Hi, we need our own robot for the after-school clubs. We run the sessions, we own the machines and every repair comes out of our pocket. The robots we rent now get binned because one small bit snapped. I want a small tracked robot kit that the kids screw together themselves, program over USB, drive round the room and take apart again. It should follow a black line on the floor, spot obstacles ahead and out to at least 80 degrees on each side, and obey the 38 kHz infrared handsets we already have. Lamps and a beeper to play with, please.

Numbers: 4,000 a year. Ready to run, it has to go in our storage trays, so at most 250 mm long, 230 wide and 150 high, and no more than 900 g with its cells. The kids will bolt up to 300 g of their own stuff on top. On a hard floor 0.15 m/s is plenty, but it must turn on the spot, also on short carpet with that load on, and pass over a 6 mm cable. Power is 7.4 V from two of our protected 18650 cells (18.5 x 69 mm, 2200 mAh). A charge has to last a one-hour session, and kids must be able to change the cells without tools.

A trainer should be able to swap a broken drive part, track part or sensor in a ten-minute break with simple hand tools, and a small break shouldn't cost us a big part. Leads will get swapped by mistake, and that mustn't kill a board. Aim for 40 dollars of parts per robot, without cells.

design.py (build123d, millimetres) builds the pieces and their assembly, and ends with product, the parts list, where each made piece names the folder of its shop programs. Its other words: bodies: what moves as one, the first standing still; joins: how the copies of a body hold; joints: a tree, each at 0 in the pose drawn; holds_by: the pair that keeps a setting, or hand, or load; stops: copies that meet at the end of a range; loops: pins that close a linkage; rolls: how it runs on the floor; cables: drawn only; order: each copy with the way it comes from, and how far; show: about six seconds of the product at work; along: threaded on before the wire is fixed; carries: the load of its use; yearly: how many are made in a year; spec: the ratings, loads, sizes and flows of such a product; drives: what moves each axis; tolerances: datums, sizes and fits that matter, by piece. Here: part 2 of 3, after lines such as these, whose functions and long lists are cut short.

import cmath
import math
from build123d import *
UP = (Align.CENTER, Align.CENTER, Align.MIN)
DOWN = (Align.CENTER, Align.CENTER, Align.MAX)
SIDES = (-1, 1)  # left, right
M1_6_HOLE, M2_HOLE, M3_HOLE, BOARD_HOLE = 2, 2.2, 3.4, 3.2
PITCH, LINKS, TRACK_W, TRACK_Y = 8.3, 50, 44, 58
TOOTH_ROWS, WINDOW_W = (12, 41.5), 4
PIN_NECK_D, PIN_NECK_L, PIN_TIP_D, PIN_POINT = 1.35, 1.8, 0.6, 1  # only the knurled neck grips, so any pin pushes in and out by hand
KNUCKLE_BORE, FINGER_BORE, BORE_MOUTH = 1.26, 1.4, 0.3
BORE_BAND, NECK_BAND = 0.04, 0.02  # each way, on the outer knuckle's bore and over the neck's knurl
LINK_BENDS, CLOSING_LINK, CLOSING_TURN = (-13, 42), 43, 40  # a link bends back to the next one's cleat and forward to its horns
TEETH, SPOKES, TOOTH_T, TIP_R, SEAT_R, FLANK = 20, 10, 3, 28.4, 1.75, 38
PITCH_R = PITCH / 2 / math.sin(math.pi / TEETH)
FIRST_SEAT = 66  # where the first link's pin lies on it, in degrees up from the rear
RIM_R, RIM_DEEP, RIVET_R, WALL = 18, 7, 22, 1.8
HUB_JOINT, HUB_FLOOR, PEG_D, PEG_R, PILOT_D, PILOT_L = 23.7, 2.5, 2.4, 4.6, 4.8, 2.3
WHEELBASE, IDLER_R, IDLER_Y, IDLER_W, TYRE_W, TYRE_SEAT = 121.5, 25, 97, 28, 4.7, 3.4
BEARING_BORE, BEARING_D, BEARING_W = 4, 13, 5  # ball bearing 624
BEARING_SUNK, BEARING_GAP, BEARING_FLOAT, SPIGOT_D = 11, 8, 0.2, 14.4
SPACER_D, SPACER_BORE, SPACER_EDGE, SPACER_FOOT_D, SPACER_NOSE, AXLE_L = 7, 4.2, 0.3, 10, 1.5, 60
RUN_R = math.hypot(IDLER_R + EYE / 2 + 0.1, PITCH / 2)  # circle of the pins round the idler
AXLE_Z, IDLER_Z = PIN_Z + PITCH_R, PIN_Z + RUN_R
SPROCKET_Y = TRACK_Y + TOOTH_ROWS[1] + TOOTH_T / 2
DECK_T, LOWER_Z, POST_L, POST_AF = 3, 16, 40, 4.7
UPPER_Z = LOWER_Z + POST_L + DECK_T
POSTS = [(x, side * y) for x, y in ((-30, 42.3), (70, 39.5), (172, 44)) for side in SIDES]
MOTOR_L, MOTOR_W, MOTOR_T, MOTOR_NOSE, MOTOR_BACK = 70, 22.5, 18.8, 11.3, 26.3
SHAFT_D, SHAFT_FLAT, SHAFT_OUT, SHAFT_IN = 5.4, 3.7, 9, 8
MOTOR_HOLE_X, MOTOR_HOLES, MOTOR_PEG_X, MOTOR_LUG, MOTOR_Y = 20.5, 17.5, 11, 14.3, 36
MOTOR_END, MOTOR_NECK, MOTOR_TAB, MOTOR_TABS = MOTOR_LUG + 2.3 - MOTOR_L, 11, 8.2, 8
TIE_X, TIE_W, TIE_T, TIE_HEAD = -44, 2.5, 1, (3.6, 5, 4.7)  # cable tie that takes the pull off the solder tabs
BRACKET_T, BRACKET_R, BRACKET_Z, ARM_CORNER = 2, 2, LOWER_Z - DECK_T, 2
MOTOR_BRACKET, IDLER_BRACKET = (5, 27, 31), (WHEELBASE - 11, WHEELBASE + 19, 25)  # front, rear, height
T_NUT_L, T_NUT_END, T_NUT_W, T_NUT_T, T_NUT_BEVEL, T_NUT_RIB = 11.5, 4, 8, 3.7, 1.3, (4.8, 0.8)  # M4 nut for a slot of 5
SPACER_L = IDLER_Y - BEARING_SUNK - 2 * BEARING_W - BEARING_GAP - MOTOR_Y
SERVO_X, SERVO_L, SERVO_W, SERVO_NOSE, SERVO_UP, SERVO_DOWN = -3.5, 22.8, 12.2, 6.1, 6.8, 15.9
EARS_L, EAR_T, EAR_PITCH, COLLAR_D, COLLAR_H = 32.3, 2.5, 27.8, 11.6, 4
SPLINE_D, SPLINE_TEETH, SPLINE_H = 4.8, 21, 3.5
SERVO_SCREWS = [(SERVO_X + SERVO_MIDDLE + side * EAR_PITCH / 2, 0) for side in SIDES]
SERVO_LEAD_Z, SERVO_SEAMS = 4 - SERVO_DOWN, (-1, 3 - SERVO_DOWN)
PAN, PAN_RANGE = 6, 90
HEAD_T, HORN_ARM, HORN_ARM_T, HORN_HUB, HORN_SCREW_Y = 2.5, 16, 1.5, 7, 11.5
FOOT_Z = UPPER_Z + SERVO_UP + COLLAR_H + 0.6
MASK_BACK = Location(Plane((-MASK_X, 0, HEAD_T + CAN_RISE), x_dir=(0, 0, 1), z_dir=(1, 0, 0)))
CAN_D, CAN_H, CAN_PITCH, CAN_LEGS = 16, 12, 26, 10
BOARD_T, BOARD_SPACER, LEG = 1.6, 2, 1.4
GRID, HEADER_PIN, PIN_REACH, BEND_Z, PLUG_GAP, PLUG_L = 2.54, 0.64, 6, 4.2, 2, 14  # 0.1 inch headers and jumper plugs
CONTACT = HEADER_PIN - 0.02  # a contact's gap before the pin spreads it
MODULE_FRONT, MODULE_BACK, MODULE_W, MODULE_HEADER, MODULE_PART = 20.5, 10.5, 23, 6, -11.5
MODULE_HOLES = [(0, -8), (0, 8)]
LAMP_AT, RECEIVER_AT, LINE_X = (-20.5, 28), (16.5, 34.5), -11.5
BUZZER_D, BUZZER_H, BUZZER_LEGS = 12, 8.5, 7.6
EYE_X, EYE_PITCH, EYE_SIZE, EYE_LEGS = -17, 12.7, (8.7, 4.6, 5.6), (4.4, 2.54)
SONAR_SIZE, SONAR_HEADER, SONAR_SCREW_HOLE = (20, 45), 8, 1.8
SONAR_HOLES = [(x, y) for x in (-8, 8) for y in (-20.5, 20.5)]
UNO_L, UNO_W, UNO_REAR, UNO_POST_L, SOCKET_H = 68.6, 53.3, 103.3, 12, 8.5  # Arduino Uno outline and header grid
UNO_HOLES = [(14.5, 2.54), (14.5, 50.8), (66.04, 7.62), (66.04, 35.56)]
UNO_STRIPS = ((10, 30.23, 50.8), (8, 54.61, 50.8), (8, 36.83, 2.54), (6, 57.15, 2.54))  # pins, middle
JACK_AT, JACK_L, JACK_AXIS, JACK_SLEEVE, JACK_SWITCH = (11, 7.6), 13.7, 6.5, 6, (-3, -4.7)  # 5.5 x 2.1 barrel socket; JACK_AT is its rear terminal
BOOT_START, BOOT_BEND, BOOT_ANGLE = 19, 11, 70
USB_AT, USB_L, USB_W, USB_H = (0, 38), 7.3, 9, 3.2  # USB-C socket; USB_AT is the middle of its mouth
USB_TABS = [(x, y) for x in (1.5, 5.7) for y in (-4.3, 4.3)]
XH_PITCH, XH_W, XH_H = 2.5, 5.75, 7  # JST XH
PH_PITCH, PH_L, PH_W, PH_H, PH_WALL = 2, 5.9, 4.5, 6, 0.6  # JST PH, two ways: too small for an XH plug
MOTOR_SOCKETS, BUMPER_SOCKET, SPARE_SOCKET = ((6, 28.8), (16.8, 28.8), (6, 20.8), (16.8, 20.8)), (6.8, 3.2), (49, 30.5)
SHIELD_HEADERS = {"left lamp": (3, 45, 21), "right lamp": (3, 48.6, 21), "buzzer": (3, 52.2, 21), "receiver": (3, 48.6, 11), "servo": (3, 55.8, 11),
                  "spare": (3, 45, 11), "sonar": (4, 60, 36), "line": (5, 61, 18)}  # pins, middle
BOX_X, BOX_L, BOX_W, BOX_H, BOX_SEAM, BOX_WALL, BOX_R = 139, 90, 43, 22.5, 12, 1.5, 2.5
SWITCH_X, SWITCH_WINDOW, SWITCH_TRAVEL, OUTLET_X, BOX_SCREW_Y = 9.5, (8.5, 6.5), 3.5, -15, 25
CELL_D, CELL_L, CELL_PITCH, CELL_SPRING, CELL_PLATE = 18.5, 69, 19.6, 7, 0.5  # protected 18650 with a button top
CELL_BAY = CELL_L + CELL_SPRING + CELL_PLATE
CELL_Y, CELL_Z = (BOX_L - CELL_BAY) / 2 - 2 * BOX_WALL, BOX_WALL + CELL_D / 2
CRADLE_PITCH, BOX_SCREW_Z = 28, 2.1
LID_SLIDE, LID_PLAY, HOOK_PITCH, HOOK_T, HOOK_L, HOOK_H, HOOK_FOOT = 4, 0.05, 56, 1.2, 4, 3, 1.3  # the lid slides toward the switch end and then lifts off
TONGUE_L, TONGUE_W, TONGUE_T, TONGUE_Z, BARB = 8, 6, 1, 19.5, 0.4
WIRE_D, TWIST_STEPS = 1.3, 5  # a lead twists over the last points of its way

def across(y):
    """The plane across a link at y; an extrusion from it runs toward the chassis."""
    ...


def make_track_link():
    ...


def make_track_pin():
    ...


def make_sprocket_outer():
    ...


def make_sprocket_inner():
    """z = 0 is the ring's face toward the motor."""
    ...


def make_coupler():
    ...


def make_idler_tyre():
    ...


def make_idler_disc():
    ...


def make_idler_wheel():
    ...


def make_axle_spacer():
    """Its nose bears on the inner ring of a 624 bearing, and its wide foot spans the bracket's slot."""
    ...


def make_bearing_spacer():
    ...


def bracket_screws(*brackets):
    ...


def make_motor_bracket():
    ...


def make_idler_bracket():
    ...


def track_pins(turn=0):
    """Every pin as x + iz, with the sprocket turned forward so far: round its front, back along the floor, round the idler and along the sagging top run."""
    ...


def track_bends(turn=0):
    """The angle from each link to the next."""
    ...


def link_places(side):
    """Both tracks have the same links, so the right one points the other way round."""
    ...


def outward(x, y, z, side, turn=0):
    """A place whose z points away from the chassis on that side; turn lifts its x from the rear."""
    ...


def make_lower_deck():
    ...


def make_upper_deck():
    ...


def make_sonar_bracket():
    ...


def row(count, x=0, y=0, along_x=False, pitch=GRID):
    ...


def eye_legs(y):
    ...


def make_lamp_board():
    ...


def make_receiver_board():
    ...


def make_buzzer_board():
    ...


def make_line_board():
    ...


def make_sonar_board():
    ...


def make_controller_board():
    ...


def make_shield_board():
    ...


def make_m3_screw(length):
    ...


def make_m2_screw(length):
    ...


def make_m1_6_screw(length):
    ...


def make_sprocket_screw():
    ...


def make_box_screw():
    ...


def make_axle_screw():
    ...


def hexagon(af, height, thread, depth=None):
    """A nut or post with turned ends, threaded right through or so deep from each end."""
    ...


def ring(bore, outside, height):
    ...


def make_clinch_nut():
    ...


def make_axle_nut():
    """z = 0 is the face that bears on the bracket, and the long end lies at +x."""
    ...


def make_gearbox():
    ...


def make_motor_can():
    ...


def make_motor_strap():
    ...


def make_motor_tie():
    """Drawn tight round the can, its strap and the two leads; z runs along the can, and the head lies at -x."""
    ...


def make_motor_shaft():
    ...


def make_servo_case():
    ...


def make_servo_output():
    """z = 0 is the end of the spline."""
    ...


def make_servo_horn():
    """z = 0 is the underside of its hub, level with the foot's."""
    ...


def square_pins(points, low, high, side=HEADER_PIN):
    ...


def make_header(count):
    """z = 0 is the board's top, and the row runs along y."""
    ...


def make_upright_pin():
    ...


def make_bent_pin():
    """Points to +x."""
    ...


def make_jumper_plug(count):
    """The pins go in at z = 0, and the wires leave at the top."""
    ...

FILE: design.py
def make_socket_strip(count):
    with BuildPart() as strip:
        Box(2.5, count * GRID, SOCKET_H, align=UP)
        add(square_pins(row(count), -BOARD_T - LEG, 0, 0.6))
        add(square_pins(row(count), SOCKET_H - 6.5, SOCKET_H, CONTACT), mode=Mode.SUBTRACT)
    return strip.part


def make_pin_strip(count):
    """Hangs under the shield, whose underside is z = 0."""
    with BuildPart() as strip:
        Box(GRID, count * GRID, GRID, align=DOWN)
        add(square_pins(row(count), -GRID - PIN_REACH, BOARD_T + LEG))
    return strip.part


def make_xh_socket(count):
    length = count * XH_PITCH + 2.4
    with BuildPart() as socket:
        Box(length, XH_W, XH_H, align=UP)
        with Locations((0, 0, 1.8)):
            Box(length - 1.6, XH_W - 1.6, XH_H, align=UP, mode=Mode.SUBTRACT)
        with Locations((0, XH_W / 2, 3)), GridLocations(length - 3.6, 0, 2, 1):  # keyways
            Box(1.2, 2, XH_H, align=UP, mode=Mode.SUBTRACT)
        add(square_pins(row(count, along_x=True, pitch=XH_PITCH), -BOARD_T - LEG, XH_H - 1))
    return socket.part


def make_ph_socket():
    with BuildPart() as socket:
        Box(PH_L, PH_W, PH_H, align=UP)
        with Locations((0, 0, 1.5)):
            Box(PH_L - 2 * PH_WALL, PH_W - 2 * PH_WALL, PH_H, align=UP, mode=Mode.SUBTRACT)
        add(square_pins(row(2, along_x=True, pitch=PH_PITCH), -BOARD_T - LEG, PH_H - 1, 0.5))
    return socket.part


def make_xh_plug():
    length, points = 2 * XH_PITCH + 0.8, row(2, along_x=True, pitch=XH_PITCH)
    with BuildPart() as plug:
        Box(length, XH_W - 1.6, XH_H - 1.7, align=UP)
        with Locations((0, 0, XH_H - 1.7)):
            Box(length + 1.5, XH_W - 0.8, 2.2, align=UP)
        with Locations((0, XH_W / 2 - 0.6, 1.6)), GridLocations(length - 2, 0, 2, 1):  # keys
            Box(0.9, 1, 4, align=UP)
        add(square_pins(points, 0, 4.4, CONTACT), mode=Mode.SUBTRACT)
        add(square_pins(points, XH_H - 2, XH_H + 1, 1.8), mode=Mode.SUBTRACT)
    return plug.part


def make_barrel_socket():
    """The rear terminal is the origin, and the plug comes from -x."""
    with BuildPart() as socket:
        with BuildSketch(Plane.YZ.offset(-JACK_L)):
            Rectangle(9, 10.8, align=(Align.CENTER, Align.MIN))
        extrude(amount=3.5)
        with BuildSketch(Plane.YZ.offset(-JACK_L)):
            Rectangle(9, JACK_AXIS, align=(Align.CENTER, Align.MIN))
            with Locations((0, JACK_AXIS)):
                Circle(4)
        extrude(amount=JACK_L + 0.3)
        with BuildSketch(Plane.YZ.offset(-JACK_L)):
            with Locations((0, JACK_AXIS)):
                Circle(2.75)
                Circle(1, mode=Mode.SUBTRACT)
        extrude(amount=9.5, mode=Mode.SUBTRACT)
        with Locations((0, 0), (-JACK_SLEEVE, 0)):
            Box(0.4, 2.2, BOARD_T + LEG, align=DOWN)
        with Locations((*JACK_SWITCH, 2)):
            Box(2.2, 0.5, BOARD_T + LEG + 2, align=DOWN)
    return socket.part


def make_usb_socket():
    """The mouth is at x = 0, and the plug comes from -x."""
    with BuildPart() as socket:
        with BuildSketch(Plane.YZ):
            with Locations((0, USB_H / 2)):
                RectangleRounded(USB_W, USB_H, 1.5)
        extrude(amount=USB_L)
        add(square_pins(USB_TABS, -BOARD_T - LEG, USB_H / 2, 0.6))
        with BuildSketch(Plane.YZ):  # mouth, round its tongue
            with Locations((0, USB_H / 2)):
                RectangleRounded(USB_W - 0.6, USB_H - 0.6, 1.2)
                Rectangle(6.7, 0.7, mode=Mode.SUBTRACT)
        extrude(amount=USB_L - 1, mode=Mode.SUBTRACT)
    return socket.part


def make_barrel_plug():
    """5.5 x 2.1; z = 0 is the shoulder of its grip, and the ribbed boot bends toward +x."""
    bend = Axis((BOOT_BEND, 0, BOOT_START), (0, 1, 0))
    with BuildPart() as plug:
        with BuildSketch(Plane.XZ):
            Polygon((1.05, -9.3), (2.75, -9.3), (2.75, 0), (4.6, 0), (4.9, 1), (4.7, BOOT_START - 3), (3.9, BOOT_START), (0, BOOT_START), (0, 0.5), (1.05, 0.5), align=None)
            with Locations(*[(4.9, z) for z in (3, 6, 9, 12)]):
                Circle(0.4, mode=Mode.SUBTRACT)
        revolve(axis=Axis.Z)
        with BuildSketch(Plane.XY.offset(BOOT_START)):
            Circle(2.7)
            Circle(1.6, mode=Mode.SUBTRACT)
        revolve(axis=bend, revolution_arc=BOOT_ANGLE)
        for k in range(5):
            with BuildSketch(Plane.XY.offset(BOOT_START), mode=Mode.PRIVATE) as rib:
                Circle(3.9 - 0.15 * k)
                Circle(2, mode=Mode.SUBTRACT)
            revolve(rib.sketch.face().rotate(bend, BOOT_ANGLE * (k + 0.35) / 5), bend, BOOT_ANGLE * 0.65 / 5)
    return plug.part


def make_led():
    with BuildPart() as led:
        Cylinder(2.5, 8.6, align=UP)
        fillet(led.edges().sort_by(Axis.Z)[-1], 2.45)
        Cylinder(2.9, 1, align=UP)
        add(square_pins(row(2), -BOARD_T - LEG, 0, 0.5))
    return led.part


def make_ir_receiver():
    """In its tin screen, with the lens toward -x."""
    with BuildPart() as receiver:
        Box(4, 7, 9, align=UP)
        fillet(receiver.edges().filter_by(Axis.X).group_by(Axis.Z)[-1], 1)
        with BuildSketch(Plane.YZ.offset(-2)):  # window with crossed bars
            with Locations((0, 5.4)):
                RectangleRounded(5, 5, 1)
                with PolarLocations(0, 2, 45, 180):
                    Rectangle(8, 0.6, mode=Mode.SUBTRACT)
        extrude(amount=1.5, mode=Mode.SUBTRACT)
        add(square_pins(row(3), -BOARD_T - LEG, 0, 0.5))
    return receiver.part


def make_buzzer():
    with BuildPart() as buzzer:
        Cylinder(BUZZER_D / 2, BUZZER_H, align=UP)
        chamfer(buzzer.edges().sort_by(Axis.Z)[-1], 0.4)
        with Locations((0, 0, BUZZER_H)):
            Hole(1, 2)
        add(square_pins(row(2, pitch=BUZZER_LEGS), -BOARD_T - LEG, 0, 0.5))
    return buzzer.part


def make_line_eye():
    """Hangs under its board, whose underside is z = 0."""
    with BuildPart() as eye:
        Box(*EYE_SIZE, align=DOWN)
        with Locations((0, 0, -EYE_SIZE[2])), GridLocations(EYE_LEGS[0], 0, 2, 1):
            Sphere(1.5)
        add(square_pins([(x - EYE_X, y) for x, y in eye_legs(0)], 0, BOARD_T + LEG, 0.5))
    return eye.part


def make_sonar_can():
    with BuildPart() as can:
        Cylinder(CAN_D / 2, CAN_H, align=DOWN)
        fillet(can.edges().sort_by(Axis.Z)[0], 0.8)
        with Locations((0, 0, -CAN_H)):
            Cylinder(CAN_D / 2 - 1.7, 1.2, align=UP, mode=Mode.SUBTRACT)
        add(square_pins(row(2, pitch=CAN_LEGS), 0, BOARD_T + LEG, 0.6))
    return can.part


def make_sonar_mesh():
    with BuildPart() as mesh:
        Cylinder(CAN_D / 2 - 1.7, 0.6, align=UP)
        with GridLocations(1.2, 0, 9, 1):
            Box(0.4, CAN_D, 0.4, mode=Mode.SUBTRACT)
    return mesh.part


def box_shell(low, high, closed):
    """The battery box's walls between two heights, closed at the bottom (0) or the top (-1)."""
    with BuildPart() as shell:
        with Locations((0, 0, low)):
            Box(BOX_W, BOX_L, high - low, align=UP)
        fillet(shell.edges().filter_by(Axis.Y).group_by(Axis.Z)[closed], BOX_R)
        fillet([e for e in shell.edges() if abs(e.center().Y) > BOX_L / 2 - 0.01 and abs(e.center().Z - BOX_SEAM) > 0.01], 0.8)
        with Locations((0, 0, BOX_WALL)):
            Box(BOX_W - 2 * BOX_WALL, BOX_L - 2 * BOX_WALL, BOX_H - 2 * BOX_WALL, align=UP, mode=Mode.SUBTRACT)
    return shell.part


def cradles(low, high):
    """Ribs across the box, hollowed for the cells."""
    with BuildPart() as ribs:
        with BuildSketch(*[across(CELL_Y + side * CRADLE_PITCH / 2) for side in SIDES]):
            with Locations((0, low)):
                Rectangle(BOX_W - 2 * BOX_WALL, high - low, align=(Align.CENTER, Align.MIN))
            with Locations((0, CELL_Z)), GridLocations(CELL_PITCH, 0, 2, 1):
                Circle(CELL_D / 2 + 0.15, mode=Mode.SUBTRACT)
        extrude(amount=BOX_WALL / 2, both=True)
    return ribs.part


def lid_hooks(play=0):
    """Four stiff hooks slide under ledges in the case's side walls, clear of the cells; with play, the room that they move in."""
    wall, low, way_in = BOX_W / 2 - BOX_WALL, BOX_SEAM - HOOK_H - play, LID_SLIDE if play else 0
    with BuildPart() as hooks:
        with BuildSketch(*[Plane.YZ.offset(side * wall) for side in SIDES]):
            with Locations(*[(side * HOOK_PITCH / 2 + HOOK_L + play, low) for side in SIDES]):
                Rectangle(HOOK_L + way_in + 2 * play, 2 * HOOK_H, align=(Align.MAX, Align.MIN))
                Rectangle(LID_SLIDE - 0.5, HOOK_FOOT + 2 * play, align=Align.MIN)
        extrude(amount=HOOK_T / 2 + play, both=True)
    return hooks.part


def lid_tongue(play=0):
    """It springs from the roof under the thumb grip, between the cells, and clicks up into the case's end wall; with play, the room that it bends in."""
    tip, top, ramp = BOX_L / 2, TONGUE_Z + play, 1.5 * BARB
    root, under = tip - TONGUE_L, TONGUE_Z - TONGUE_T - (2 * BARB if play else 0)
    with BuildPart() as tongue:
        with BuildSketch(Plane.YZ):
            Polygon((root - 2, BOX_H - BOX_WALL), (root - 2, under), (tip, under), (tip, top), (tip - ramp, top + BARB), (tip - 2 * ramp, top), (root, top),
                    (root, BOX_H - BOX_WALL), align=None)
        extrude(amount=TONGUE_W / 2 + play, both=True)
    return tongue.part


def make_battery_case():
    with BuildPart() as case:
        add(box_shell(0, BOX_SEAM, 0))
        add(cradles(BOX_WALL, CELL_Z - 2))
        with Locations((0, BOX_L / 2, BOX_SEAM)):  # the far end wall rises into the lid's open end
            Box(BOX_W - 2 * (BOX_WALL + LID_PLAY), BOX_WALL, BOX_H - BOX_WALL - BOX_SEAM - LID_PLAY, align=(Align.CENTER, Align.MAX, Align.MIN))
        add([lid_hooks(LID_PLAY), lid_tongue(LID_PLAY)], mode=Mode.SUBTRACT)
        with Locations((0, CELL_Y, BOX_WALL)), GridLocations(0, CELL_BAY + BOX_WALL, 1, 2):  # walls that carry the contacts
            Box(BOX_W - 2 * BOX_WALL - 0.4, BOX_WALL, CELL_D - 3, align=UP)
        with Locations((0, -BOX_SCREW_Y), (0, BOX_SCREW_Y)):  # a rim keeps the cells off each screw's head
            Cylinder(4.2, BOX_SCREW_Z + 0.8, align=UP)
            with Locations((0, 0, BOX_SCREW_Z)):
                CounterSinkHole(BOARD_HOLE / 2, 3.36, counter_sink_angle=90)
        with Locations((SWITCH_X, BOX_WALL - BOX_L / 2, BOX_WALL)):  # the switch's body
            Box(13, 6.5, BOX_SEAM - BOX_WALL, align=(Align.CENTER, Align.MIN, Align.MIN))
        with Locations((0, -BOX_L / 2, BOX_SEAM)):
            with Locations((SWITCH_X, 0)):
                Box(SWITCH_WINDOW[0], 9, SWITCH_WINDOW[1], align=DOWN, mode=Mode.SUBTRACT)
            with Locations((OUTLET_X, 0)):
                Box(5, 4, 3.5, align=DOWN, mode=Mode.SUBTRACT)
            Box(7.6, 4, 4.2, align=DOWN, mode=Mode.SUBTRACT)  # for the lid's tab
    return case.part


def make_battery_lid():
    with BuildPart() as lid:
        add(box_shell(BOX_SEAM, BOX_H, -1))
        with Locations((0, BOX_L / 2, BOX_H - BOX_WALL)):  # open end
            Box(BOX_W - 2 * BOX_WALL, 2 * BOX_WALL, BOX_H, align=DOWN, mode=Mode.SUBTRACT)
        with Locations((0, -BOX_L / 2, BOX_SEAM)):  # tab
            Box(6.8, BOX_WALL, 3.8, align=(Align.CENTER, Align.MIN, Align.MAX))
            Box(3, 1, 1.6, align=DOWN, mode=Mode.SUBTRACT)
        add([lid_hooks(), lid_tongue(), cradles(CELL_Z + 5, BOX_H - BOX_WALL)])
        for k in range(5):  # thumb grip
            with Locations((0, BOX_L / 2 - 6 - 1.8 * k, BOX_H)):
                Box(12 - 2.4 * k, 0.9, 1, mode=Mode.SUBTRACT)
    return lid.part


def make_switch_knob():
    with BuildPart() as knob:
        Box(SWITCH_WINDOW[0] - SWITCH_TRAVEL, 4, 4.5, align=(Align.CENTER, Align.MAX, Align.MIN))
        with Locations((0, -4, 0)), GridLocations(1.4, 0, 3, 1):
            Box(0.6, 0.8, 4.5, align=UP, mode=Mode.SUBTRACT)
    return knob.part


def make_cell_spring():
    with BuildPart() as spring:
        Cone(5, 3.4, CELL_SPRING, align=UP)
        Cone(4.3, 2.7, CELL_SPRING, align=UP, mode=Mode.SUBTRACT)
    return spring.part


def make_cell_plate():
    with BuildPart() as plate:
        Box(10, 10, CELL_PLATE, align=UP)
    return plate.part


def make_cell():
    with BuildPart() as cell:
        Cylinder(CELL_D / 2, CELL_L - 1.2, align=UP)
        fillet(cell.edges().filter_by(GeomType.CIRCLE), 0.5)
        Cylinder(3.3, CELL_L, align=UP)
    return cell.part


# Where things stand; each pair is left, right
FLIP = Rot(180, 0, 0)
MOTORS = [outward(0, MOTOR_Y, AXLE_Z, side, 180) for side in SIDES]
SHAFTS = [outward(0, MOTOR_Y, AXLE_Z, side, FIRST_SEAT) for side in SIDES]
SPROCKETS = [outward(0, SPROCKET_Y, AXLE_Z, side, FIRST_SEAT) for side in SIDES]
IDLERS = [outward(WHEELBASE, IDLER_Y, IDLER_Z, side) for side in SIDES]
TRACKS = [link_places(side) for side in SIDES]
LINE = Pos(LINE_X, 0, LOWER_Z + BOARD_SPACER)
LAMPS = [Pos(LAMP_AT[0], side * LAMP_AT[1], UPPER_Z + BOARD_SPACER) for side in SIDES]
RECEIVER, BUZZER = [Pos(RECEIVER_AT[0], side * RECEIVER_AT[1], UPPER_Z + BOARD_SPACER) * Rot(0, 0, -90 * side) for side in SIDES]
MODULES = [*LAMPS, RECEIVER, BUZZER]
CONTROLLER = Pos(UNO_REAR, -UNO_L / 2, UPPER_Z + UNO_POST_L) * Rot(0, 0, 90)
SHIELD = CONTROLLER * Pos(0, 0, BOARD_T + SOCKET_H + GRID)
SERVO = Pos(SERVO_X, 0, UPPER_Z)
HEAD = Pos(SERVO_X, 0, FOOT_Z) * Rot(0, 0, PAN)
SONAR = HEAD * MASK_BACK
BOX = Pos(BOX_X, 0, UPPER_Z)
CELLS = [BOX * Location(Plane((side * CELL_PITCH / 2, CELL_Y + side * CELL_BAY / 2, CELL_Z), x_dir=(1, 0, 0), z_dir=(0, -side, 0))) for side in SIDES]
JACK = CONTROLLER * Pos(*JACK_AT, BOARD_T)
POWER_PLUG = JACK * Location(Plane((-JACK_L, 0, JACK_AXIS), x_dir=(0, -0.3, -1), z_dir=(-1, 0, 0)))
ANGLED = [board * Pos(MODULE_HEADER, 0, BOARD_T) for board in (*MODULES, LINE)] + [SONAR * Pos(SONAR_HEADER, 0, BOARD_T)]
ANGLED_WAYS, UPRIGHT_WAYS = (3, 3, 3, 3, 5, 4), [ways for ways, _, _ in SHIELD_HEADERS.values()]
ANGLED_PLUGS = [header * Pos(PLUG_GAP, 0, BEND_Z) * Rot(0, 90, 0) for header in ANGLED]
SONAR_PLUG = ANGLED_PLUGS[5] * Rot(0, 0, 180)  # its latch windows face forward
HEADERS = {name: SHIELD * Pos(x, y, BOARD_T) for name, (_, x, y) in SHIELD_HEADERS.items()}
PLUGS = {name: header * Pos(0, 0, GRID) for name, header in HEADERS.items() if name != "spare"}
XH_SOCKETS = [SHIELD * Pos(x, y, BOARD_T) for x, y in MOTOR_SOCKETS]
XH_PLUGS = [socket * Pos(0, 0, 1.8) for socket in XH_SOCKETS[:2]]


def spots(places, points=((0, 0),), z=0):
    return [place * Pos(x, y, z) for place in places for x, y in points]


def strips(count, board, z):
    return [board * Pos(x, y, z) * Rot(0, 0, 90) for n, x, y in UNO_STRIPS if n == count]


def with_pins(count, places):
    return [place for name, place in places.items() if SHIELD_HEADERS[name][0] == count]


def pin_places(headers, ways):
    return [place for header, count in zip(headers, ways) for place in spots([header], row(count))]


def each(piece, places, turn=Location()):
    return [place * turn * piece for place in places]


if __name__ == "__main__":
    floor, box_screws = [Location()], ((0, -BOX_SCREW_Y), (0, BOX_SCREW_Y))
    motor_holes, bracket_holes = row(2, -MOTOR_HOLE_X, pitch=MOTOR_HOLES), bracket_screws(MOTOR_BRACKET, IDLER_BRACKET)
    inner_bearing = -BEARING_SUNK - 2 * BEARING_W - BEARING_GAP
    bearings = [idler * Pos(0, 0, z) for idler in IDLERS for z in (-BEARING_SUNK - BEARING_W, inner_bearing)]
    links, horn_bolts = TRACKS[0] + TRACKS[1], row(2, pitch=2 * HORN_SCREW_Y)
    m3_screw, m3_nut, m1_6_nut = make_m3_screw(8), hexagon(5.5, 2.4, 3), hexagon(3.2, 1.3, 1.6)
    assembly = Compound(children=[
        Pos(0, 0, LOWER_Z - DECK_T) * make_lower_deck(),  # Lower deck-1
        Pos(0, 0, UPPER_Z - DECK_T) * make_upper_deck(),  # Upper deck-1
        *each(hexagon(POST_AF, POST_L, 3, 8), spots(floor, POSTS, LOWER_Z)),  # Deck post
        *each(m3_screw, spots(floor, POSTS, LOWER_Z - DECK_T), FLIP),  # Deck screw
        *each(m3_screw, spots(floor, POSTS, UPPER_Z)),  # Deck screw
        Pos(0, 0, BRACKET_Z) * make_motor_bracket(),  # Motor bracket-1
        Pos(0, 0, BRACKET_Z) * make_idler_bracket(),  # Idler bracket-1
        *each(make_clinch_nut(), spots(floor, bracket_holes, BRACKET_Z - BRACKET_T), FLIP),  # Bracket nut
        *each(m3_screw, spots(floor, bracket_holes, LOWER_Z)),  # Bracket screw
        *each(make_gearbox(), MOTORS),  # Motor gearbox
        *each(make_motor_can(), MOTORS),  # Motor can
        *each(make_motor_strap(), MOTORS),  # Motor strap
        *each(make_motor_tie(), spots(MOTORS, [(TIE_X, 0)], MOTOR_T / 2), Rot(0, -90, 0)),  # Motor tie
        *each(make_motor_shaft(), SHAFTS),  # Motor shaft
        *each(make_m3_screw(25), spots(MOTORS, motor_holes, MOTOR_T)),  # Motor screw
        *each(make_clinch_nut(), spots(MOTORS, motor_holes, -BRACKET_T), FLIP),  # Motor nut
        *each(make_coupler(), spots(SHAFTS, z=MOTOR_T + SHAFT_OUT - SHAFT_IN)),  # Coupler
        *each(make_sprocket_inner(), spots(SPROCKETS, z=TOOTH_ROWS[0] - TOOTH_ROWS[1] - TOOTH_T)),  # Sprocket inner half
        *each(make_sprocket_outer(), SPROCKETS),  # Sprocket outer half
        *each(make_sprocket_screw(), spots(SPROCKETS, z=WALL - HUB_JOINT)),  # Sprocket screw
        *each(make_idler_wheel(), IDLERS),  # Idler wheel
        *each(make_idler_disc(), IDLERS),  # Idler disc
        *each(make_idler_tyre(), IDLERS),  # Idler tyre
        *each(ring(BEARING_BORE, 6.9, BEARING_W), bearings),  # Bearing inner ring
        *each(ring(7.4, BEARING_D, BEARING_W), bearings),  # Bearing outer ring
        *each(make_bearing_spacer(), spots(IDLERS, z=-BEARING_SUNK - BEARING_W)),  # Bearing spacer
        *each(make_axle_spacer(), spots(IDLERS, z=inner_bearing)),  # Axle spacer
        *each(make_axle_screw(), spots(IDLERS, z=-BEARING_SUNK)),  # Axle screw
        *each(make_axle_nut(), spots(IDLERS, z=inner_bearing - SPACER_L - BRACKET_T)),  # Axle nut
        *each(make_track_link(), links),  # Track link
        *each(make_track_pin(), links, Pos(0, TRACK_W, 0) * Rot(-90, 0, 0)),  # Track pin
        *each(make_lamp_board(), LAMPS),  # Lamp board
        *each(make_led(), spots(LAMPS, [(MODULE_PART, 0)], BOARD_T)),  # Lamp
        RECEIVER * make_receiver_board(),  # Receiver board-1
        RECEIVER * Pos(MODULE_PART, 0, BOARD_T) * make_ir_receiver(),  # Infrared receiver-1
        BUZZER * make_buzzer_board(),  # Buzzer board-1
        BUZZER * Pos(MODULE_PART, 0, BOARD_T) * make_buzzer(),  # Buzzer-1
        LINE * make_line_board(),  # Line board-1
        *each(make_line_eye(), spots([LINE], row(3, EYE_X, pitch=EYE_PITCH))),  # Line sensor
        *each(ring(BOARD_HOLE, 6, BOARD_SPACER), spots([*MODULES, LINE], MODULE_HOLES, -BOARD_SPACER)),  # Board spacer
        *each(make_m3_screw(10), spots(MODULES, MODULE_HOLES, BOARD_T)),  # Module screw
        *each(m3_nut, spots(MODULES, MODULE_HOLES, -BOARD_SPACER - DECK_T), FLIP),  # Module nut
        *each(make_clinch_nut(), spots([LINE], MODULE_HOLES, BOARD_T)),  # Line nut
        *each(m3_screw, spots([LINE], MODULE_HOLES, -BOARD_SPACER - DECK_T), FLIP),  # Line screw
        *each(make_header(3), ANGLED[:4]),  # Module header
        ANGLED[4] * make_header(5),  # Line header-1
        ANGLED[5] * make_header(4),  # Sonar header-1
        *each(make_bent_pin(), pin_places(ANGLED, ANGLED_WAYS)),  # Bent pin
        *each(make_jumper_plug(3), ANGLED_PLUGS[:4] + with_pins(3, PLUGS)),  # Three-way plug
        *each(make_jumper_plug(4), [SONAR_PLUG, PLUGS["sonar"]]),  # Four-way plug
        *each(make_jumper_plug(5), [ANGLED_PLUGS[4], PLUGS["line"]]),  # Five-way plug
        *each(hexagon(POST_AF, UNO_POST_L, 3), spots([CONTROLLER], UNO_HOLES, -UNO_POST_L)),  # Board post
        *each(m3_screw, spots([CONTROLLER], UNO_HOLES, -UNO_POST_L - DECK_T), FLIP),  # Post screw
        *each(make_m3_screw(6), spots([CONTROLLER], UNO_HOLES, BOARD_T)),  # Controller screw
        CONTROLLER * make_controller_board(),  # Controller board-1
        *each(make_socket_strip(10), strips(10, CONTROLLER, BOARD_T)),  # Ten-way socket strip
        *each(make_socket_strip(8), strips(8, CONTROLLER, BOARD_T)),  # Eight-way socket strip
        *each(make_socket_strip(6), strips(6, CONTROLLER, BOARD_T)),  # Six-way socket strip
        JACK * make_barrel_socket(),  # Barrel socket-1
        CONTROLLER * Pos(*USB_AT, BOARD_T) * make_usb_socket(),  # USB socket-1
        POWER_PLUG * make_barrel_plug(),  # Barrel plug-1
        SHIELD * make_shield_board(),  # Shield board-1
        *each(make_pin_strip(10), strips(10, SHIELD, 0)),  # Ten-way pin strip
        *each(make_pin_strip(8), strips(8, SHIELD, 0)),  # Eight-way pin strip
        *each(make_pin_strip(6), strips(6, SHIELD, 0)),  # Six-way pin strip
        *each(make_header(3), with_pins(3, HEADERS)),  # Three-way header
        HEADERS["sonar"] * make_header(4),  # Four-way header-1
        HEADERS["line"] * make_header(5),  # Five-way header-1
        *each(make_upright_pin(), pin_places(HEADERS.values(), UPRIGHT_WAYS)),  # Upright pin
        *each(make_xh_socket(2), XH_SOCKETS),  # Two-way socket
        SHIELD * Pos(*SPARE_SOCKET, BOARD_T) * make_xh_socket(4),  # Four-way socket-1
        SHIELD * Pos(*BUMPER_SOCKET, BOARD_T) * make_ph_socket(),  # Bumper socket-1
        *each(make_xh_plug(), XH_PLUGS),  # Motor plug
        SERVO * make_servo_case(),  # Servo case-1
        SERVO * Pos(0, 0, SERVO_UP + COLLAR_H + SPLINE_H) * Rot(0, 0, PAN) * make_servo_output(),  # Servo output-1
        *each(make_m2_screw(8), spots(floor, SERVO_SCREWS, UPPER_Z + EAR_T)),  # Servo screw
        *each(hexagon(4, 1.6, 2), spots(floor, SERVO_SCREWS, UPPER_Z - DECK_T), FLIP),  # Servo nut
        HEAD * make_servo_horn(),  # Servo horn-1
        HEAD * Pos(0, 0, HEAD_T + HORN_ARM_T) * make_m2_screw(5),  # Spline screw-1
        HEAD * make_sonar_bracket(),  # Sonar bracket-1
        *each(make_m1_6_screw(6), spots([HEAD], horn_bolts, HEAD_T + HORN_ARM_T)),  # Horn screw
        *each(m1_6_nut, spots([HEAD], horn_bolts), FLIP),  # Horn nut
        SONAR * make_sonar_board(),  # Sonar board-1
        *each(make_sonar_can(), spots([SONAR], row(2, pitch=CAN_PITCH))),  # Sonar can
        *each(make_sonar_mesh(), spots([SONAR], row(2, pitch=CAN_PITCH), 0.6 - CAN_H)),  # Sonar mesh
        *each(make_m1_6_screw(8), spots([SONAR], SONAR_HOLES, -HEAD_T), FLIP),  # Sonar screw
        *each(m1_6_nut, spots([SONAR], SONAR_HOLES, BOARD_T)),  # Sonar nut
        BOX * make_battery_case(),  # Battery case-1
        BOX * make_battery_lid(),  # Battery lid-1
        BOX * Pos(SWITCH_X - SWITCH_TRAVEL / 2, 4.5 - BOX_L / 2, BOX_SEAM - SWITCH_WINDOW[1]) * make_switch_knob(),  # Switch knob-1
        *each(make_cell_spring(), CELLS),  # Cell spring
        *each(make_cell(), spots(CELLS, z=CELL_SPRING)),  # Cell
        *each(make_cell_plate(), spots(CELLS, z=CELL_SPRING + CELL_L)),  # Cell plate
        *each(make_box_screw(), spots([BOX], box_screws, BOX_SCREW_Z)),  # Box screw
        *each(m3_nut, spots([BOX], box_screws, -DECK_T), FLIP),  # Box nut
    ])


def mouth(place, count, z=PLUG_L - 1, pitch=GRID, body="frame"):
    """Where the wires of a plug or terminal leave it: body, points, and the way out."""
    return body, [(place * Pos(x, y, z)).position for x, y in row(count, pitch=pitch)], Plane(place).z_dir


def lead(colours, start, way, end):
    """Wires side by side from one mouth, through the points of a way, into another; the ribbon twists so that pin 1 meets pin 1."""
    (first, starts, out), (last, ends, back) = start, end
    middle = lambda points: sum(points, Vector()) / len(points)
    line = [middle(starts), *map(Vector, way), middle(ends)]
    spread, target, stations = starts[-1] - starts[0], ends[-1] - ends[0], []
    for before, here, after in zip(line, line[1:], line[2:]):
        heading = ((here - before).normalized() + (after - here).normalized()).normalized()
        spread = (spread - heading * spread.dot(heading)).normalized()
        stations.append((here, heading, spread))
    twist = math.degrees(math.atan2(heading.dot(spread.cross(target)), spread.dot(target)))
    stations = [(here, heading, spread.rotate(Axis((0, 0, 0), heading), twist * max(0, 1 - (len(way) - k) / TWIST_STEPS)))
                for k, (here, heading, spread) in enumerate(stations, 1)]
    return [{"d": WIRE_D, "finish": f"{colour} plastic",
             "through": [[first, a, out], *[["frame", here + spread * offset, heading] for here, heading, spread in stations], [last, b, -back]]}
            for colour, a, b, (_, offset) in zip(colours, starts, ends, row(len(colours), pitch=WIRE_D + 0.1))]


def jumper(name, plug, way, body="frame"):
    colours = {3: ("black", "red", "blue"), 4: ("black", "white", "blue", "red"), 5: ("black", "red", "blue", "white", "grey")}[SHIELD_HEADERS[name][0]]
    return lead(colours, mouth(plug, len(colours), body=body), way, mouth(PLUGS[name], len(colours)))


def motor_lead(k, way):
    """From the solder tabs along the can, under its tie, and on to the shield."""
    tabs = MOTORS[k] * Location(Plane((MOTOR_END + 5, 0, MOTOR_T / 2 - MOTOR_TAB), x_dir=(0, 0, -1), z_dir=(1, 0, 0)))
    wires = lead(("red", "black"), mouth(tabs, 2, TIE_X + TIE_W / 2 - MOTOR_END - 5, MOTOR_TABS), way, mouth(XH_PLUGS[k] * Rot(0, 0, 90), 2, XH_H - 0.5, XH_PITCH))
    body, starts, out = mouth(tabs, 2, 1, MOTOR_TABS)
    return [wire | {"through": [[body, start, out], *wire["through"]]} for wire, start in zip(wires, starts)]


def names(piece, last, first=1):
    return [f"{piece}-{k}" for k in range(first, last + 1)]


def put(copies, way=(0, 0, 1), travel=20):
    return {"put": [copies] if isinstance(copies, str) else copies, "from": way, "travel": travel}


def group(name, first, *steps):
    return {"group": name, "steps": [{"put": [first]}, *steps]}


BELOW, OUT = (0, 0, -1), [(0, side, 0) for side in SIDES]
AHEAD = -Plane(HEAD).x_dir
WHEELS = (("left", 1, SIDES[0]), ("right", 2, SIDES[1]))
MODULE_PIECES = (("Lamp board-1", "Lamp-1"), ("Lamp board-2", "Lamp-2"), ("Receiver board-1", "Infrared receiver-1"), ("Buzzer board-1", "Buzzer-1"))
STRIP_COPIES = ("Ten-way {} strip-1", "Eight-way {} strip-1", "Eight-way {} strip-2", "Six-way {} strip-1")
SHIELD_BARS = [*names("Three-way header", 6), "Four-way header-1", "Five-way header-1"]
SHIELD_PLUGS = [*names("Three-way plug", 9, 5), "Four-way plug-2", "Five-way plug-2"]
ANGLED_BARS = [*names("Module header", 4), "Line header-1", "Sonar header-1"]
ANGLED_BOARDS = [*[board for board, _ in MODULE_PIECES], "Line board-1", "Sonar board-1"]
ANGLED_MATES = [*names("Three-way plug", 4), "Five-way plug-1", "Four-way plug-1"]
HEADER_PINS = {bar: names(pin, sum(ways[:k + 1]), sum(ways[:k]) + 1)
               for pin, bars, ways in (("Bent pin", ANGLED_BARS, ANGLED_WAYS), ("Upright pin", SHIELD_BARS, UPRIGHT_WAYS)) for k, bar in enumerate(bars)}
SHIELD_SOCKETS = [*names("Two-way socket", 4), "Four-way socket-1", "Bumper socket-1"]


def whole(header):
    return [header, *HEADER_PINS[header]]


def motor_steps(name, k, side):
    unit = {"put": [f"Motor {part}-{k}" for part in ("gearbox", "can", "strap", "shaft")]}
    return [{"group": f"{name} motor", "steps": [unit, {"put": [f"Motor tie-{k}"], "in_place": "tied"}]},
            put(f"@{name} motor", OUT[k - 1], 25), put(names("Motor screw", 2 * k, 2 * k - 1), OUT[k - 1], 35)]


def module_group(k, board, part):
    return group(f"module {k}", board, put(part), put(whole(f"Module header-{k}")), put(f"Three-way plug-{k}", Plane(MODULES[k - 1]).x_dir, 12))


def wheel_steps(name, k, side):
    out, inward = OUT[k - 1], OUT[2 - k]
    bearing = lambda n: [f"Bearing inner ring-{n}", f"Bearing outer ring-{n}"]
    return [put(f"Coupler-{k}", out, 25), put(f"Sprocket inner half-{k}", out, 25), put(f"Sprocket outer half-{k}", out, 25), put(f"Sprocket screw-{k}", out, 50),
            group(f"{name} idler", f"Idler wheel-{k}", put(bearing(2 * k), inward), put(f"Bearing spacer-{k}", out, 25), put(bearing(2 * k - 1), out),
                  put(f"@{name} idler face", out), put(f"Axle screw-{k}", out, 65), put(f"Axle spacer-{k}", inward, 40)),
            put(f"Axle nut-{k}", inward, 15), put(f"@{name} idler", out, 35)]


def track_steps(name, k, side):
    """The links are laid one after another round the wheels; the last is hooked into the slack top run from below, and the pins are pushed in."""
    planes = [Plane(place) for place in TRACKS[k - 1]]
    laid = [(CLOSING_LINK - side * (1 + n)) % LINKS for n in range(LINKS - 1)]
    link, last = lambda n: f"Track link-{(k - 1) * LINKS + n + 1}", planes[CLOSING_LINK]
    return [*[put(link(n), planes[n].z_dir, 10) for n in laid],
            {"put": [link(CLOSING_LINK)], "turn": {"at": last.origin, "axis": last.y_dir, "angle": CLOSING_TURN},
             "path": [last.x_dir.rotate(Axis((0, 0, 0), last.y_dir), CLOSING_TURN) * 3, last.z_dir * -10, last.y_dir * 50]},
            put(names("Track pin", k * LINKS, (k - 1) * LINKS + 1), OUT[k - 1], 48)]


def link_body(name, k, side, n):
    """A link with the pin whose neck is tight in its outer knuckle."""
    return [f"Track {part}-{(k - 1) * LINKS + n}" for part in ("link", "pin")]


def track_joints(name, k, side):
    """The first link rides round in the sprocket's teeth, and each of the others hangs on the one before."""
    # The track runs endlessly both ways, carried by the teeth and the idler
    y = side * (TRACK_Y + TRACK_W / 2)
    hinges = [("frame", (0, y, AXLE_Z), (0, SHOW_TURN))]
    hinges += [(f"{name} link {n}", (pin.real, y, pin.imag), [end - bend for end in LINK_BENDS]) for n, (pin, bend) in enumerate(zip(PINS[1:], BENDS), 1)]
    return [{"name": f"{name} link {n}", "type": "hinge", "on": on, "moves": f"{name} link {n}", "at": at, "axis": (0, -1, 0), "range": ends, "limp": True}
            for n, (on, at, ends) in enumerate(hinges, 1)]


def drive(turn):
    """One moment of the run, with both sprockets turned forward so far."""
    move = {"left sprocket": turn}
    for name, _, _ in WHEELS:
        move |= {f"{name} idler": turn * PITCH_R / RUN_R, f"{name} link 1": turn}
        move |= {f"{name} link {n}": round(now - before, 3) for n, (before, now) in enumerate(zip(BENDS, track_bends(turn)), 2)}
    return {"move": move, "seconds": 0.055, "steady": True}


def made(folder, material, finish, **more):
    return {"folder": folder, "material": material, "finish": finish, **more}


def bought(name, material, finish, grams, **more):
    return {"bought": name, "material": material, "finish": finish, "grams": grams, **more}


def screw(name, finish="nickel"):
    return {"bought": name, "finish": finish}


def female(d, pitch, start, end):
    return {"male": False, "d": d, "pitch": pitch, "from": start, "to": end}


BLACK, GREY, BLUE, WHITE, GLOSS, MASK = "#151517 plastic", "#a3b0bd plastic", "#1473d2 plastic", "white plastic", "#0c0c0e plastic", "#17171a plastic"
GEAR_MOTOR = "TT gearbox motor 120:1, 3-6 V, 1 A stalled, 0.17 N m, 80 rpm, double shaft"
MICRO_SERVO = "SG90 micro servo 4.8-6 V, 0.7 A stalled, 0.18 N m, 180 deg"
BATTERY_BOX = "battery box for 2 x 18650 cells, 7.4 V, with slide switch 3 A"
BENT_HEADER, UPRIGHT_HEADER = [f"pin header, blue, 2.54 mm, 3 A, {shape}" for shape in ("bent over", "upright")]
TRANSDUCER = "ultrasonic transducer 40 kHz, 16 mm"
PINS, BENDS = track_pins(), track_bends()
SHOW_TURN, SHOW_STEP = 180, 6

product = {
    "name": "Tracked smart car robot",
    "yearly": 4000,
    "pieces": {
        "Lower deck": made("lower_deck", "acrylic", GLOSS),
        "Upper deck": made("upper_deck", "acrylic", GLOSS),
        "Sonar bracket": made("sonar_bracket", "acrylic", GLOSS),
        "Motor bracket": made("motor_bracket", "aluminium 5052-H32", "black anodised aluminium"),
        "Idler bracket": made("idler_bracket", "aluminium 5052-H32", "black anodised aluminium"),
        "Coupler": made("coupler", "acetal (POM)", BLACK),

        "Sprocket inner half": made("sprocket_inner", "ABS", GREY),
        "Sprocket outer half": made("sprocket_outer", "ABS", GREY),
        "Idler wheel": made("idler_wheel", "ABS", BLACK),
        "Idler disc": made("idler_disc", "ABS", GREY),
        "Idler tyre": made("idler_tyre", "ABS", BLACK),
        "Bearing spacer": made("bearing_spacer", "brass C360", "brass"),
        "Axle spacer": made("axle_spacer", "aluminium 6061-T6", "aluminium"),
        "Track link": made("track_link", "PA6", BLACK),
        "Track pin": made("track_pin", "cold-heading steel C10C", "nickel"),
        **{f"{name.capitalize()} board": made(f"{name}_board", "FR4", MASK) for name in ("controller", "shield", "lamp", "receiver", "buzzer", "line", "sonar")},
        "Deck post": bought("brass post M3 x 40, female ends, 4.7 across flats", "brass", "brass", 5.6,
                            threads=[female(3, 0.5, (0, 0, 0), (0, 0, 8)), female(3, 0.5, (0, 0, POST_L), (0, 0, POST_L - 8))]),
        "Board post": bought("brass post M3 x 12, tapped through, 4.7 across flats", "brass", "brass", 1.3, threads=[female(3, 0.5, (0, 0, 0), (0, 0, UNO_POST_L))]),
        **{f"{name} screw": screw("ISO7045 M3x8") for name in ("Deck", "Post", "Line")},
        "Bracket screw": screw("ISO7045 M3x8", "blackened steel"),
        **{f"{name} nut": screw("CLINCH M3", "zinc steel") for name in ("Bracket", "Motor")},
        **{f"{name} nut": screw("ISO4032 M3") for name in ("Module", "Box")},
        **{f"{name} nut": screw("ISO4032 M1.6") for name in ("Horn", "Sonar")},
        "Servo screw": screw("ISO7045 M2x8"),
        "Servo nut": screw("ISO4032 M2"),
        "Line nut": bought("broaching nut M3 for circuit boards, 4.2 hole", "mild steel", "zinc steel", 0.33, threads=[female(3, 0.5, (0, 0, -0.9), (0, 0, 1.5))]),
        "Motor screw": screw("ISO7045 M3x25"),
        "Module screw": screw("ISO7045 M3x10"),
        "Controller screw": screw("ISO7045 M3x6"),
        "Box screw": screw("ISO10642 M3x8"),
        "Spline screw": screw("ISO7045 M2x5"),
        "Horn screw": screw("ISO7045 M1.6x6"),
        "Sonar screw": screw("ISO7045 M1.6x8"),
        "Sprocket screw": screw("TAPPING 2.2x22"),
        "Axle screw": screw(f"ISO4762 M4x{AXLE_L}", "blackened steel"),
        "Axle nut": bought("sliding T-slot nut, slot 5, M4, steel", "mild steel", "zinc steel", 2.4, threads=[female(4, 0.7, (0, 0, T_NUT_RIB[1]), (0, 0, -T_NUT_T))]),
        "Bearing inner ring": {"bought": "BEARING 624"},
        "Bearing outer ring": {"bought": "BEARING 624"},
        "Board spacer": bought("nylon spacer 3.2 x 6 x 2", "nylon", BLACK, 0.05),
        "Motor gearbox": bought(GEAR_MOTOR, "abs", "#f2cb05 plastic", 11),
        "Motor can": bought(GEAR_MOTOR, "steel", "zinc steel", 17),
        "Motor strap": bought(GEAR_MOTOR, "pc", "clear", 0.4),
        "Motor shaft": bought(GEAR_MOTOR, "nylon", WHITE, 0.8),
        "Motor tie": bought("cable tie 2.5 x 160, nylon, 80 N", "pa66", BLACK, 0.3, flexible=True),
        "Servo case": bought(MICRO_SERVO, "pc", "#1446c8 plastic", 8.4),
        "Servo output": bought(MICRO_SERVO, "pom", WHITE, 0.3, threads=[female(2, 0.4, (0, 0, 0), (0, 0, -4.5))]),
        "Servo horn": bought("double horn for a 21-tooth 4.8 mm spline", "nylon", WHITE, 0.4),
        "Lamp": bought("blue LED 5 mm, 3 V 20 mA", "epoxy", "#1e8cf0 plastic", 0.3),
        "Infrared receiver": bought("infrared receiver 38 kHz, 2.7-5.5 V, in a tin screen", "steel", "nickel", 0.6),
        "Buzzer": bought("magnetic buzzer 12 mm, 5 V 30 mA", "pbt", BLACK, 1.6),
        "Line sensor": bought("reflective infrared sensor ITR9909, 1.2 V 20 mA", "pc", BLACK, 0.3),
        "Sonar can": bought(TRANSDUCER, "aluminium", "aluminium", 2),
        "Sonar mesh": bought(TRANSDUCER, "steel", "dark grey paint", 0.1),
        **{f"{name} header": bought(BENT_HEADER, "pbt", BLUE, 0.02 * n) for name, n in (("Module", 3), ("Sonar", 4), ("Line", 5))},
        **{f"{name}-way header": bought(UPRIGHT_HEADER, "pbt", BLUE, 0.02 * n) for name, n in (("Three", 3), ("Four", 4), ("Five", 5))},
        "Bent pin": bought(BENT_HEADER, "brass", "nickel", 0.05),
        "Upright pin": bought(UPRIGHT_HEADER, "brass", "gold", 0.04),
        **{f"{name}-way plug": bought(f"jumper lead plug, {n} ways, 2.54 mm, 3 A", "pbt", BLACK, 0.15 * n) for name, n in (("Three", 3), ("Four", 4), ("Five", 5))},
        **{f"{name}-way socket strip": bought(f"socket strip, blue, {n} ways, 2.54 mm, 3 A", "pbt", BLUE, 0.08 * n) for name, n in (("Six", 6), ("Eight", 8), ("Ten", 10))},
        **{f"{name}-way pin strip": bought(f"pin strip, {n} ways, 2.54 mm, 3 A", "brass", BLACK, 0.06 * n) for name, n in (("Six", 6), ("Eight", 8), ("Ten", 10))},
        "Two-way socket": bought("JST XH socket B2B-XH-A, 3 A", "nylon", WHITE, 0.25),
        "Four-way socket": bought("JST XH socket B4B-XH-A, 3 A", "nylon", WHITE, 0.45),
        "Bumper socket": bought("JST PH socket B2B-PH-K, 2 A", "nylon", WHITE, 0.15),
        "Motor plug": bought("JST XH plug XHP-2, 3 A", "nylon", WHITE, 0.2),
        "Barrel socket": bought("barrel socket DC-005, 5.5 x 2.1, 24 V 3 A", "pbt", BLACK, 1.6),
        "USB socket": bought("USB-C socket, 5 V 3 A, shell tabs through the board", "steel", "nickel", 0.9),
        "Barrel plug": bought("barrel plug 5.5 x 2.1, 3 A, moulded on its lead", "pvc", "#232325 plastic", 4),
        "Battery case": bought(BATTERY_BOX, "abs", "#2c2d30 plastic", 17),
        "Battery lid": bought("lid of the 2 x 18650 box", "abs", "#2c2d30 plastic", 10),
        "Switch knob": bought(BATTERY_BOX, "pom", BLACK, 0.1),
        "Cell spring": bought(BATTERY_BOX, "spring steel", "nickel", 0.5, flexible=True),
        "Cell plate": bought(BATTERY_BOX, "steel", "nickel", 0.4),
        "Cell": bought("protected lithium-ion cell 18650, button top, 18.5 x 69, 3.7 V 2200 mAh, 4 A", "steel", "blue plastic", 46),
    },
    "bodies": {
        "frame": ["Lower deck-1"],
        **{f"{name} sprocket": [f"{piece}-{k}" for piece in ("Motor shaft", "Coupler", "Sprocket inner half", "Sprocket outer half", "Sprocket screw")] for name, k, _ in WHEELS},
        **{f"{name} idler": [f"Idler {part}-{k}" for part in ("wheel", "disc", "tyre")] + names("Bearing outer ring", 2 * k, 2 * k - 1) for name, k, _ in WHEELS},
        "head": ["Servo output-1", "Servo horn-1", "Spline screw-1", "Sonar bracket-1", *names("Horn screw", 2), *names("Horn nut", 2), "Sonar board-1",
                 *names("Sonar can", 2), *names("Sonar mesh", 2), *names("Sonar screw", 4), *names("Sonar nut", 4), *whole("Sonar header-1"), "Four-way plug-1"],
        **{f"{wheel[0]} link {n}": link_body(*wheel, n) for wheel in WHEELS for n in range(1, LINKS + 1)},
        "switch": ["Switch knob-1"],
    },
    "joins": [
        *[[f"Track pin-{n}", f"Track link-{n}", "press"] for n in range(1, 2 * LINKS + 1)],
        *[[nut, "Motor bracket-1", "press"] for nut in names("Motor nut", 4) + names("Bracket nut", 4)],
        *[[nut, "Idler bracket-1", "press"] for nut in names("Bracket nut", 8, 5)],
        *[[nut, "Line board-1", "press"] for nut in names("Line nut", 2)],
        *[[f"Idler disc-{k}", f"Idler {part}-{k}", "glue"] for k in (1, 2) for part in ("wheel", "tyre")],
        *[[f"Bearing outer ring-{n}", f"Idler wheel-{(n + 1) // 2}", "press"] for n in range(1, 5)],
        *[[part, board, "solder"] for board, part in MODULE_PIECES],
        *[[piece, "Line board-1", "solder"] for piece in names("Line sensor", 3)],
        *[[piece, "Sonar board-1", "solder"] for piece in names("Sonar can", 2)],
        *[[pin, board, "solder"] for bar, board in zip(ANGLED_BARS, ANGLED_BOARDS) for pin in HEADER_PINS[bar]],
        *[[piece, "Controller board-1", "solder"] for piece in ("Barrel socket-1", "USB socket-1", *[strip.format("socket") for strip in STRIP_COPIES])],
        *[[piece, "Shield board-1", "solder"] for piece in (*names("Upright pin", sum(UPRIGHT_WAYS)), *SHIELD_SOCKETS, *[strip.format("pin") for strip in STRIP_COPIES])],
        *[[pin, bar, "press"] for bar, pins in HEADER_PINS.items() for pin in pins],
        *[[f"Motor tie-{k}", f"Motor can-{k}", "tie"] for k in (1, 2)],
        # Strips and plugs are held by their spring contacts, and pull off by hand
        *[[strip.format("pin"), strip.format("socket"), "press"] for strip in STRIP_COPIES],
        *[[plug, pin, "press"] for plug, bar in zip(ANGLED_MATES + SHIELD_PLUGS, ANGLED_BARS + SHIELD_BARS[:5] + SHIELD_BARS[6:]) for pin in HEADER_PINS[bar]],
        *[[f"Motor plug-{k}", f"Two-way socket-{k}", "press"] for k in (1, 2)],
        ["Barrel plug-1", "Barrel socket-1", "press"],
        ["Battery lid-1", "Battery case-1", "snap"],
    ],
    "joints": [
        *[{"name": f"{name} {wheel}", "type": "hinge", "on": "frame", "moves": f"{name} {wheel}", "at": (x, side * (TRACK_Y + TRACK_W / 2), z), "axis": (0, -1, 0)}
          for name, _, side in WHEELS for wheel, x, z in (("sprocket", 0, AXLE_Z), ("idler", WHEELBASE, IDLER_Z))],
        {"name": "sonar pan", "type": "hinge", "on": "frame", "moves": "head", "at": (SERVO_X, 0, FOOT_Z), "axis": (0, 0, 1), "range": (-PAN_RANGE - PAN, PAN_RANGE - PAN)},
        {"name": "power switch", "type": "slide", "on": "frame", "moves": "switch", "at": (BOX_X + SWITCH_X, -BOX_L / 2, UPPER_Z + BOX_SEAM), "axis": (1, 0, 0),
         "range": (0, SWITCH_TRAVEL), "holds_by": ["Switch knob-1", "Battery case-1"]},
        *[joint for wheel in WHEELS for joint in track_joints(*wheel)],
    ],
    "loops": [{"between": [f"{name} link {LINKS}", f"{name} link 1"], "at": (PINS[0].real, side * (TRACK_Y + TRACK_W / 2), PINS[0].imag), "axis": (0, -1, 0)} for name, _, side in WHEELS],
    "stops": [{"joint": "power switch", "at": end, "between": ["Switch knob-1", "Battery case-1"]} for end in (0, SWITCH_TRAVEL)],
    "drives": [
        # Peak and speed are what is left behind the driver's drop at 7.4 V; a turn on the spot asks 0.04 N m on a hard floor, and 0.09 loaded on carpet
        *[{"joint": f"{name} sprocket", "by": [f"Motor gearbox-{k}", f"Motor shaft-{k}"], "rated": 0.04, "peak": 0.13, "speed": 450} for name, k, _ in WHEELS],
        {"joint": "sonar pan", "by": ["Servo case-1", "Servo output-1"], "rated": 0.06, "peak": 0.18, "speed": 500},
    ],
    # It runs on the tracks' cleats, each track on its own motor, and the tracks turn the idlers
    "rolls": {"along": (-1, 0, 0), "wheels": [[f"{name} sprocket", f"Sprocket outer half-{k}"] for name, k, _ in WHEELS], "driven_by": "left sprocket"},
    # A track pin is held by nothing but its neck in the link's outer knuckle
    "tolerances": {"Track link": {"features": [{"at": (KNUCKLE_BORE / 2, TRACK_W - PIN_NECK_L, 0), "size": (-BORE_BAND, BORE_BAND)}]},
                   "Track pin": {"features": [{"at": (PIN_NECK_D / 2, 0, -PIN_NECK_L / 2), "size": (-NECK_BAND, NECK_BAND)}]}},
    "carries": [{"on": ["Upper deck-1"], "newtons": 3}],
    # VIN, 7.4 V (8.4 full), 2.8 A at most: two protected cells, the box's switch (the only stop), twin lead, barrel socket, 3 A fuse, and by the strips to the shield.
    #   Left and right motor, 0.4 A each in a turn and 0.9 A stalled: one L293DD each on the shield, its two bridges in parallel for 1.2 A, a resettable fuse
    #   that holds 0.4 A and opens on a blocked track, and a red and black lead to an XH socket. The controller reads VIN (IO34) and keeps the motors
    #   to 6 V by pulse width on the drivers' enables (IO19, IO23), which 4k7 each holds low until it does. No brakes, no encoders.
    # +5V, 0.4 A: AP63205 on the controller, or its USB socket behind a 0.5 A fuse, each through a diode: USB can't feed VIN or +5VS. Feeds the 3.3 V regulator.
    #   A USBLC6-2 TVS array guards the socket's data lines and VBUS, and 5k1 from each CC pin to ground asks the computer for 5 V.
    # +5VS, 2 A: AP63205 on the shield. Shift register and drivers' logic; servo 0.7 A (IO25), buzzer 30 mA (IO26), lamps 2 x 10 mA (IO12, IO2) and
    #   receiver 5 mA (IO4, through a 3.3 V regulator on its board), each by its own lead to a three-way header: ground, 5 V, signal on all of them.
    # +3V3, 0.35 A: AMS1117-3.3 on the controller, 0.5 W on 2.5 cm2 of copper. ESP32, USB bridge, sonar 15 mA (IO13, IO14) and line board 45 mA
    #   (analogue, IO35, IO36, IO39).
    "cables": [
        *jumper("left lamp", ANGLED_PLUGS[0], [(6.5, -24, 66), (8.5, -16, 64.5), (15, -11.5, 62), (26, -13, 62.5), (33, -13, 72), (34, -9, 89), (40, -3, 103), (53, 3, 112), (70, 8, 116), (80, 10, 112)]),
        *jumper("right lamp", ANGLED_PLUGS[1], [(6.5, 24, 66), (8.5, 16, 64.5), (15, 11.5, 62), (26, 13, 62.5), (33, 14, 74), (34, 14, 94), (45, 14, 110), (63, 14, 119), (79, 14, 115)]),
        *jumper("receiver", ANGLED_PLUGS[2], [(20, -7, 68), (26, -4.5, 72), (29.5, -7, 82), (30, -5, 94), (37, -1, 109), (52, 3, 118), (73, 8, 121), (89, 13, 115)]),
        *jumper("buzzer", ANGLED_PLUGS[3], [(18.5, 7, 68.5), (22, 3.5, 76), (22, 3, 92), (28, 5, 108), (45, 9, 121), (66, 15, 125), (80, 18, 118)]),
        *jumper("line", ANGLED_PLUGS[4], [(20, 0, 24), (33, 2, 32), (36, 3.5, 46), (36, 3.5, 60), (37, 8, 82), (42, 17, 99), (54, 25, 114), (70, 30, 120), (83, 28, 114)]),
        *jumper("sonar", SONAR_PLUG,
                [(-8, -1.5, 120.5), (5, -2, 120.5), (19, -3, 112), (25, -3, 98), (23.5, -1, 78), (23.5, 0, 69.5), (25.5, 0, 65), (29.5, 0, 63.5),
                 (33.5, 0, 65), (36, 0, 70), (35, 2, 88), (42, 10, 101), (54, 19.5, 112), (62.5, 24, 111.5)], "head"),
        *lead(("brown", "red", "orange"), mouth(SERVO * Pos(-SERVO_NOSE, 0, SERVO_LEAD_Z) * Rot(0, -90, 0), 3, -1, WIRE_D),
              [(-16, 0, 43), (-15, -4, 33), (-4, -11, 30), (12, -10, 31), (25, -1, 41), (29, 5, 52), (29, 5.5, 62), (27, 9, 83), (29, 12, 102), (40, 14, 118), (62, 17, 128),
               (80, 19, 132), (92, 21, 123)], mouth(PLUGS["servo"], 3)),
        *motor_lead(0, [(35, -32, 30), (35, -22, 32), (38, -10, 42), (36.5, -5, 54), (36.5, -5.5, 63), (38, -12, 82), (42, -19, 100), (53, -25, 110), (67, -28, 110)]),
        *motor_lead(1, [(35.5, 32, 30), (37.5, 22.5, 30.5), (43, 7, 41), (40, -1.5, 54), (40, -2, 63), (41, -6, 82), (45, -11, 99), (55, -15, 108), (68, -17.5, 107)]),
        *lead(("black", "black"), mouth(BOX * Location(Plane((OUTLET_X, -BOX_L / 2, BOX_SEAM - 1.8), x_dir=(0, 0, 1), z_dir=(0, -1, 0))), 2, -1, WIRE_D + 0.1),
              [(119, -52, 68), (105, -54, 64.5), (88, -54, 59), (72, -52, 59), (60, -44, 62.5), (60, -29, 63), (71, -23, 64), (83, -30, 65), (89, -45, 64), (97, -55.5, 64), (100, -64.5, 66)],
              mouth(POWER_PLUG * Pos(BOOT_BEND, 0, BOOT_START) * Rot(0, BOOT_ANGLE, 0) * Pos(-BOOT_BEND, 0, 0), 2, -0.5, WIRE_D + 0.1)),
    ],
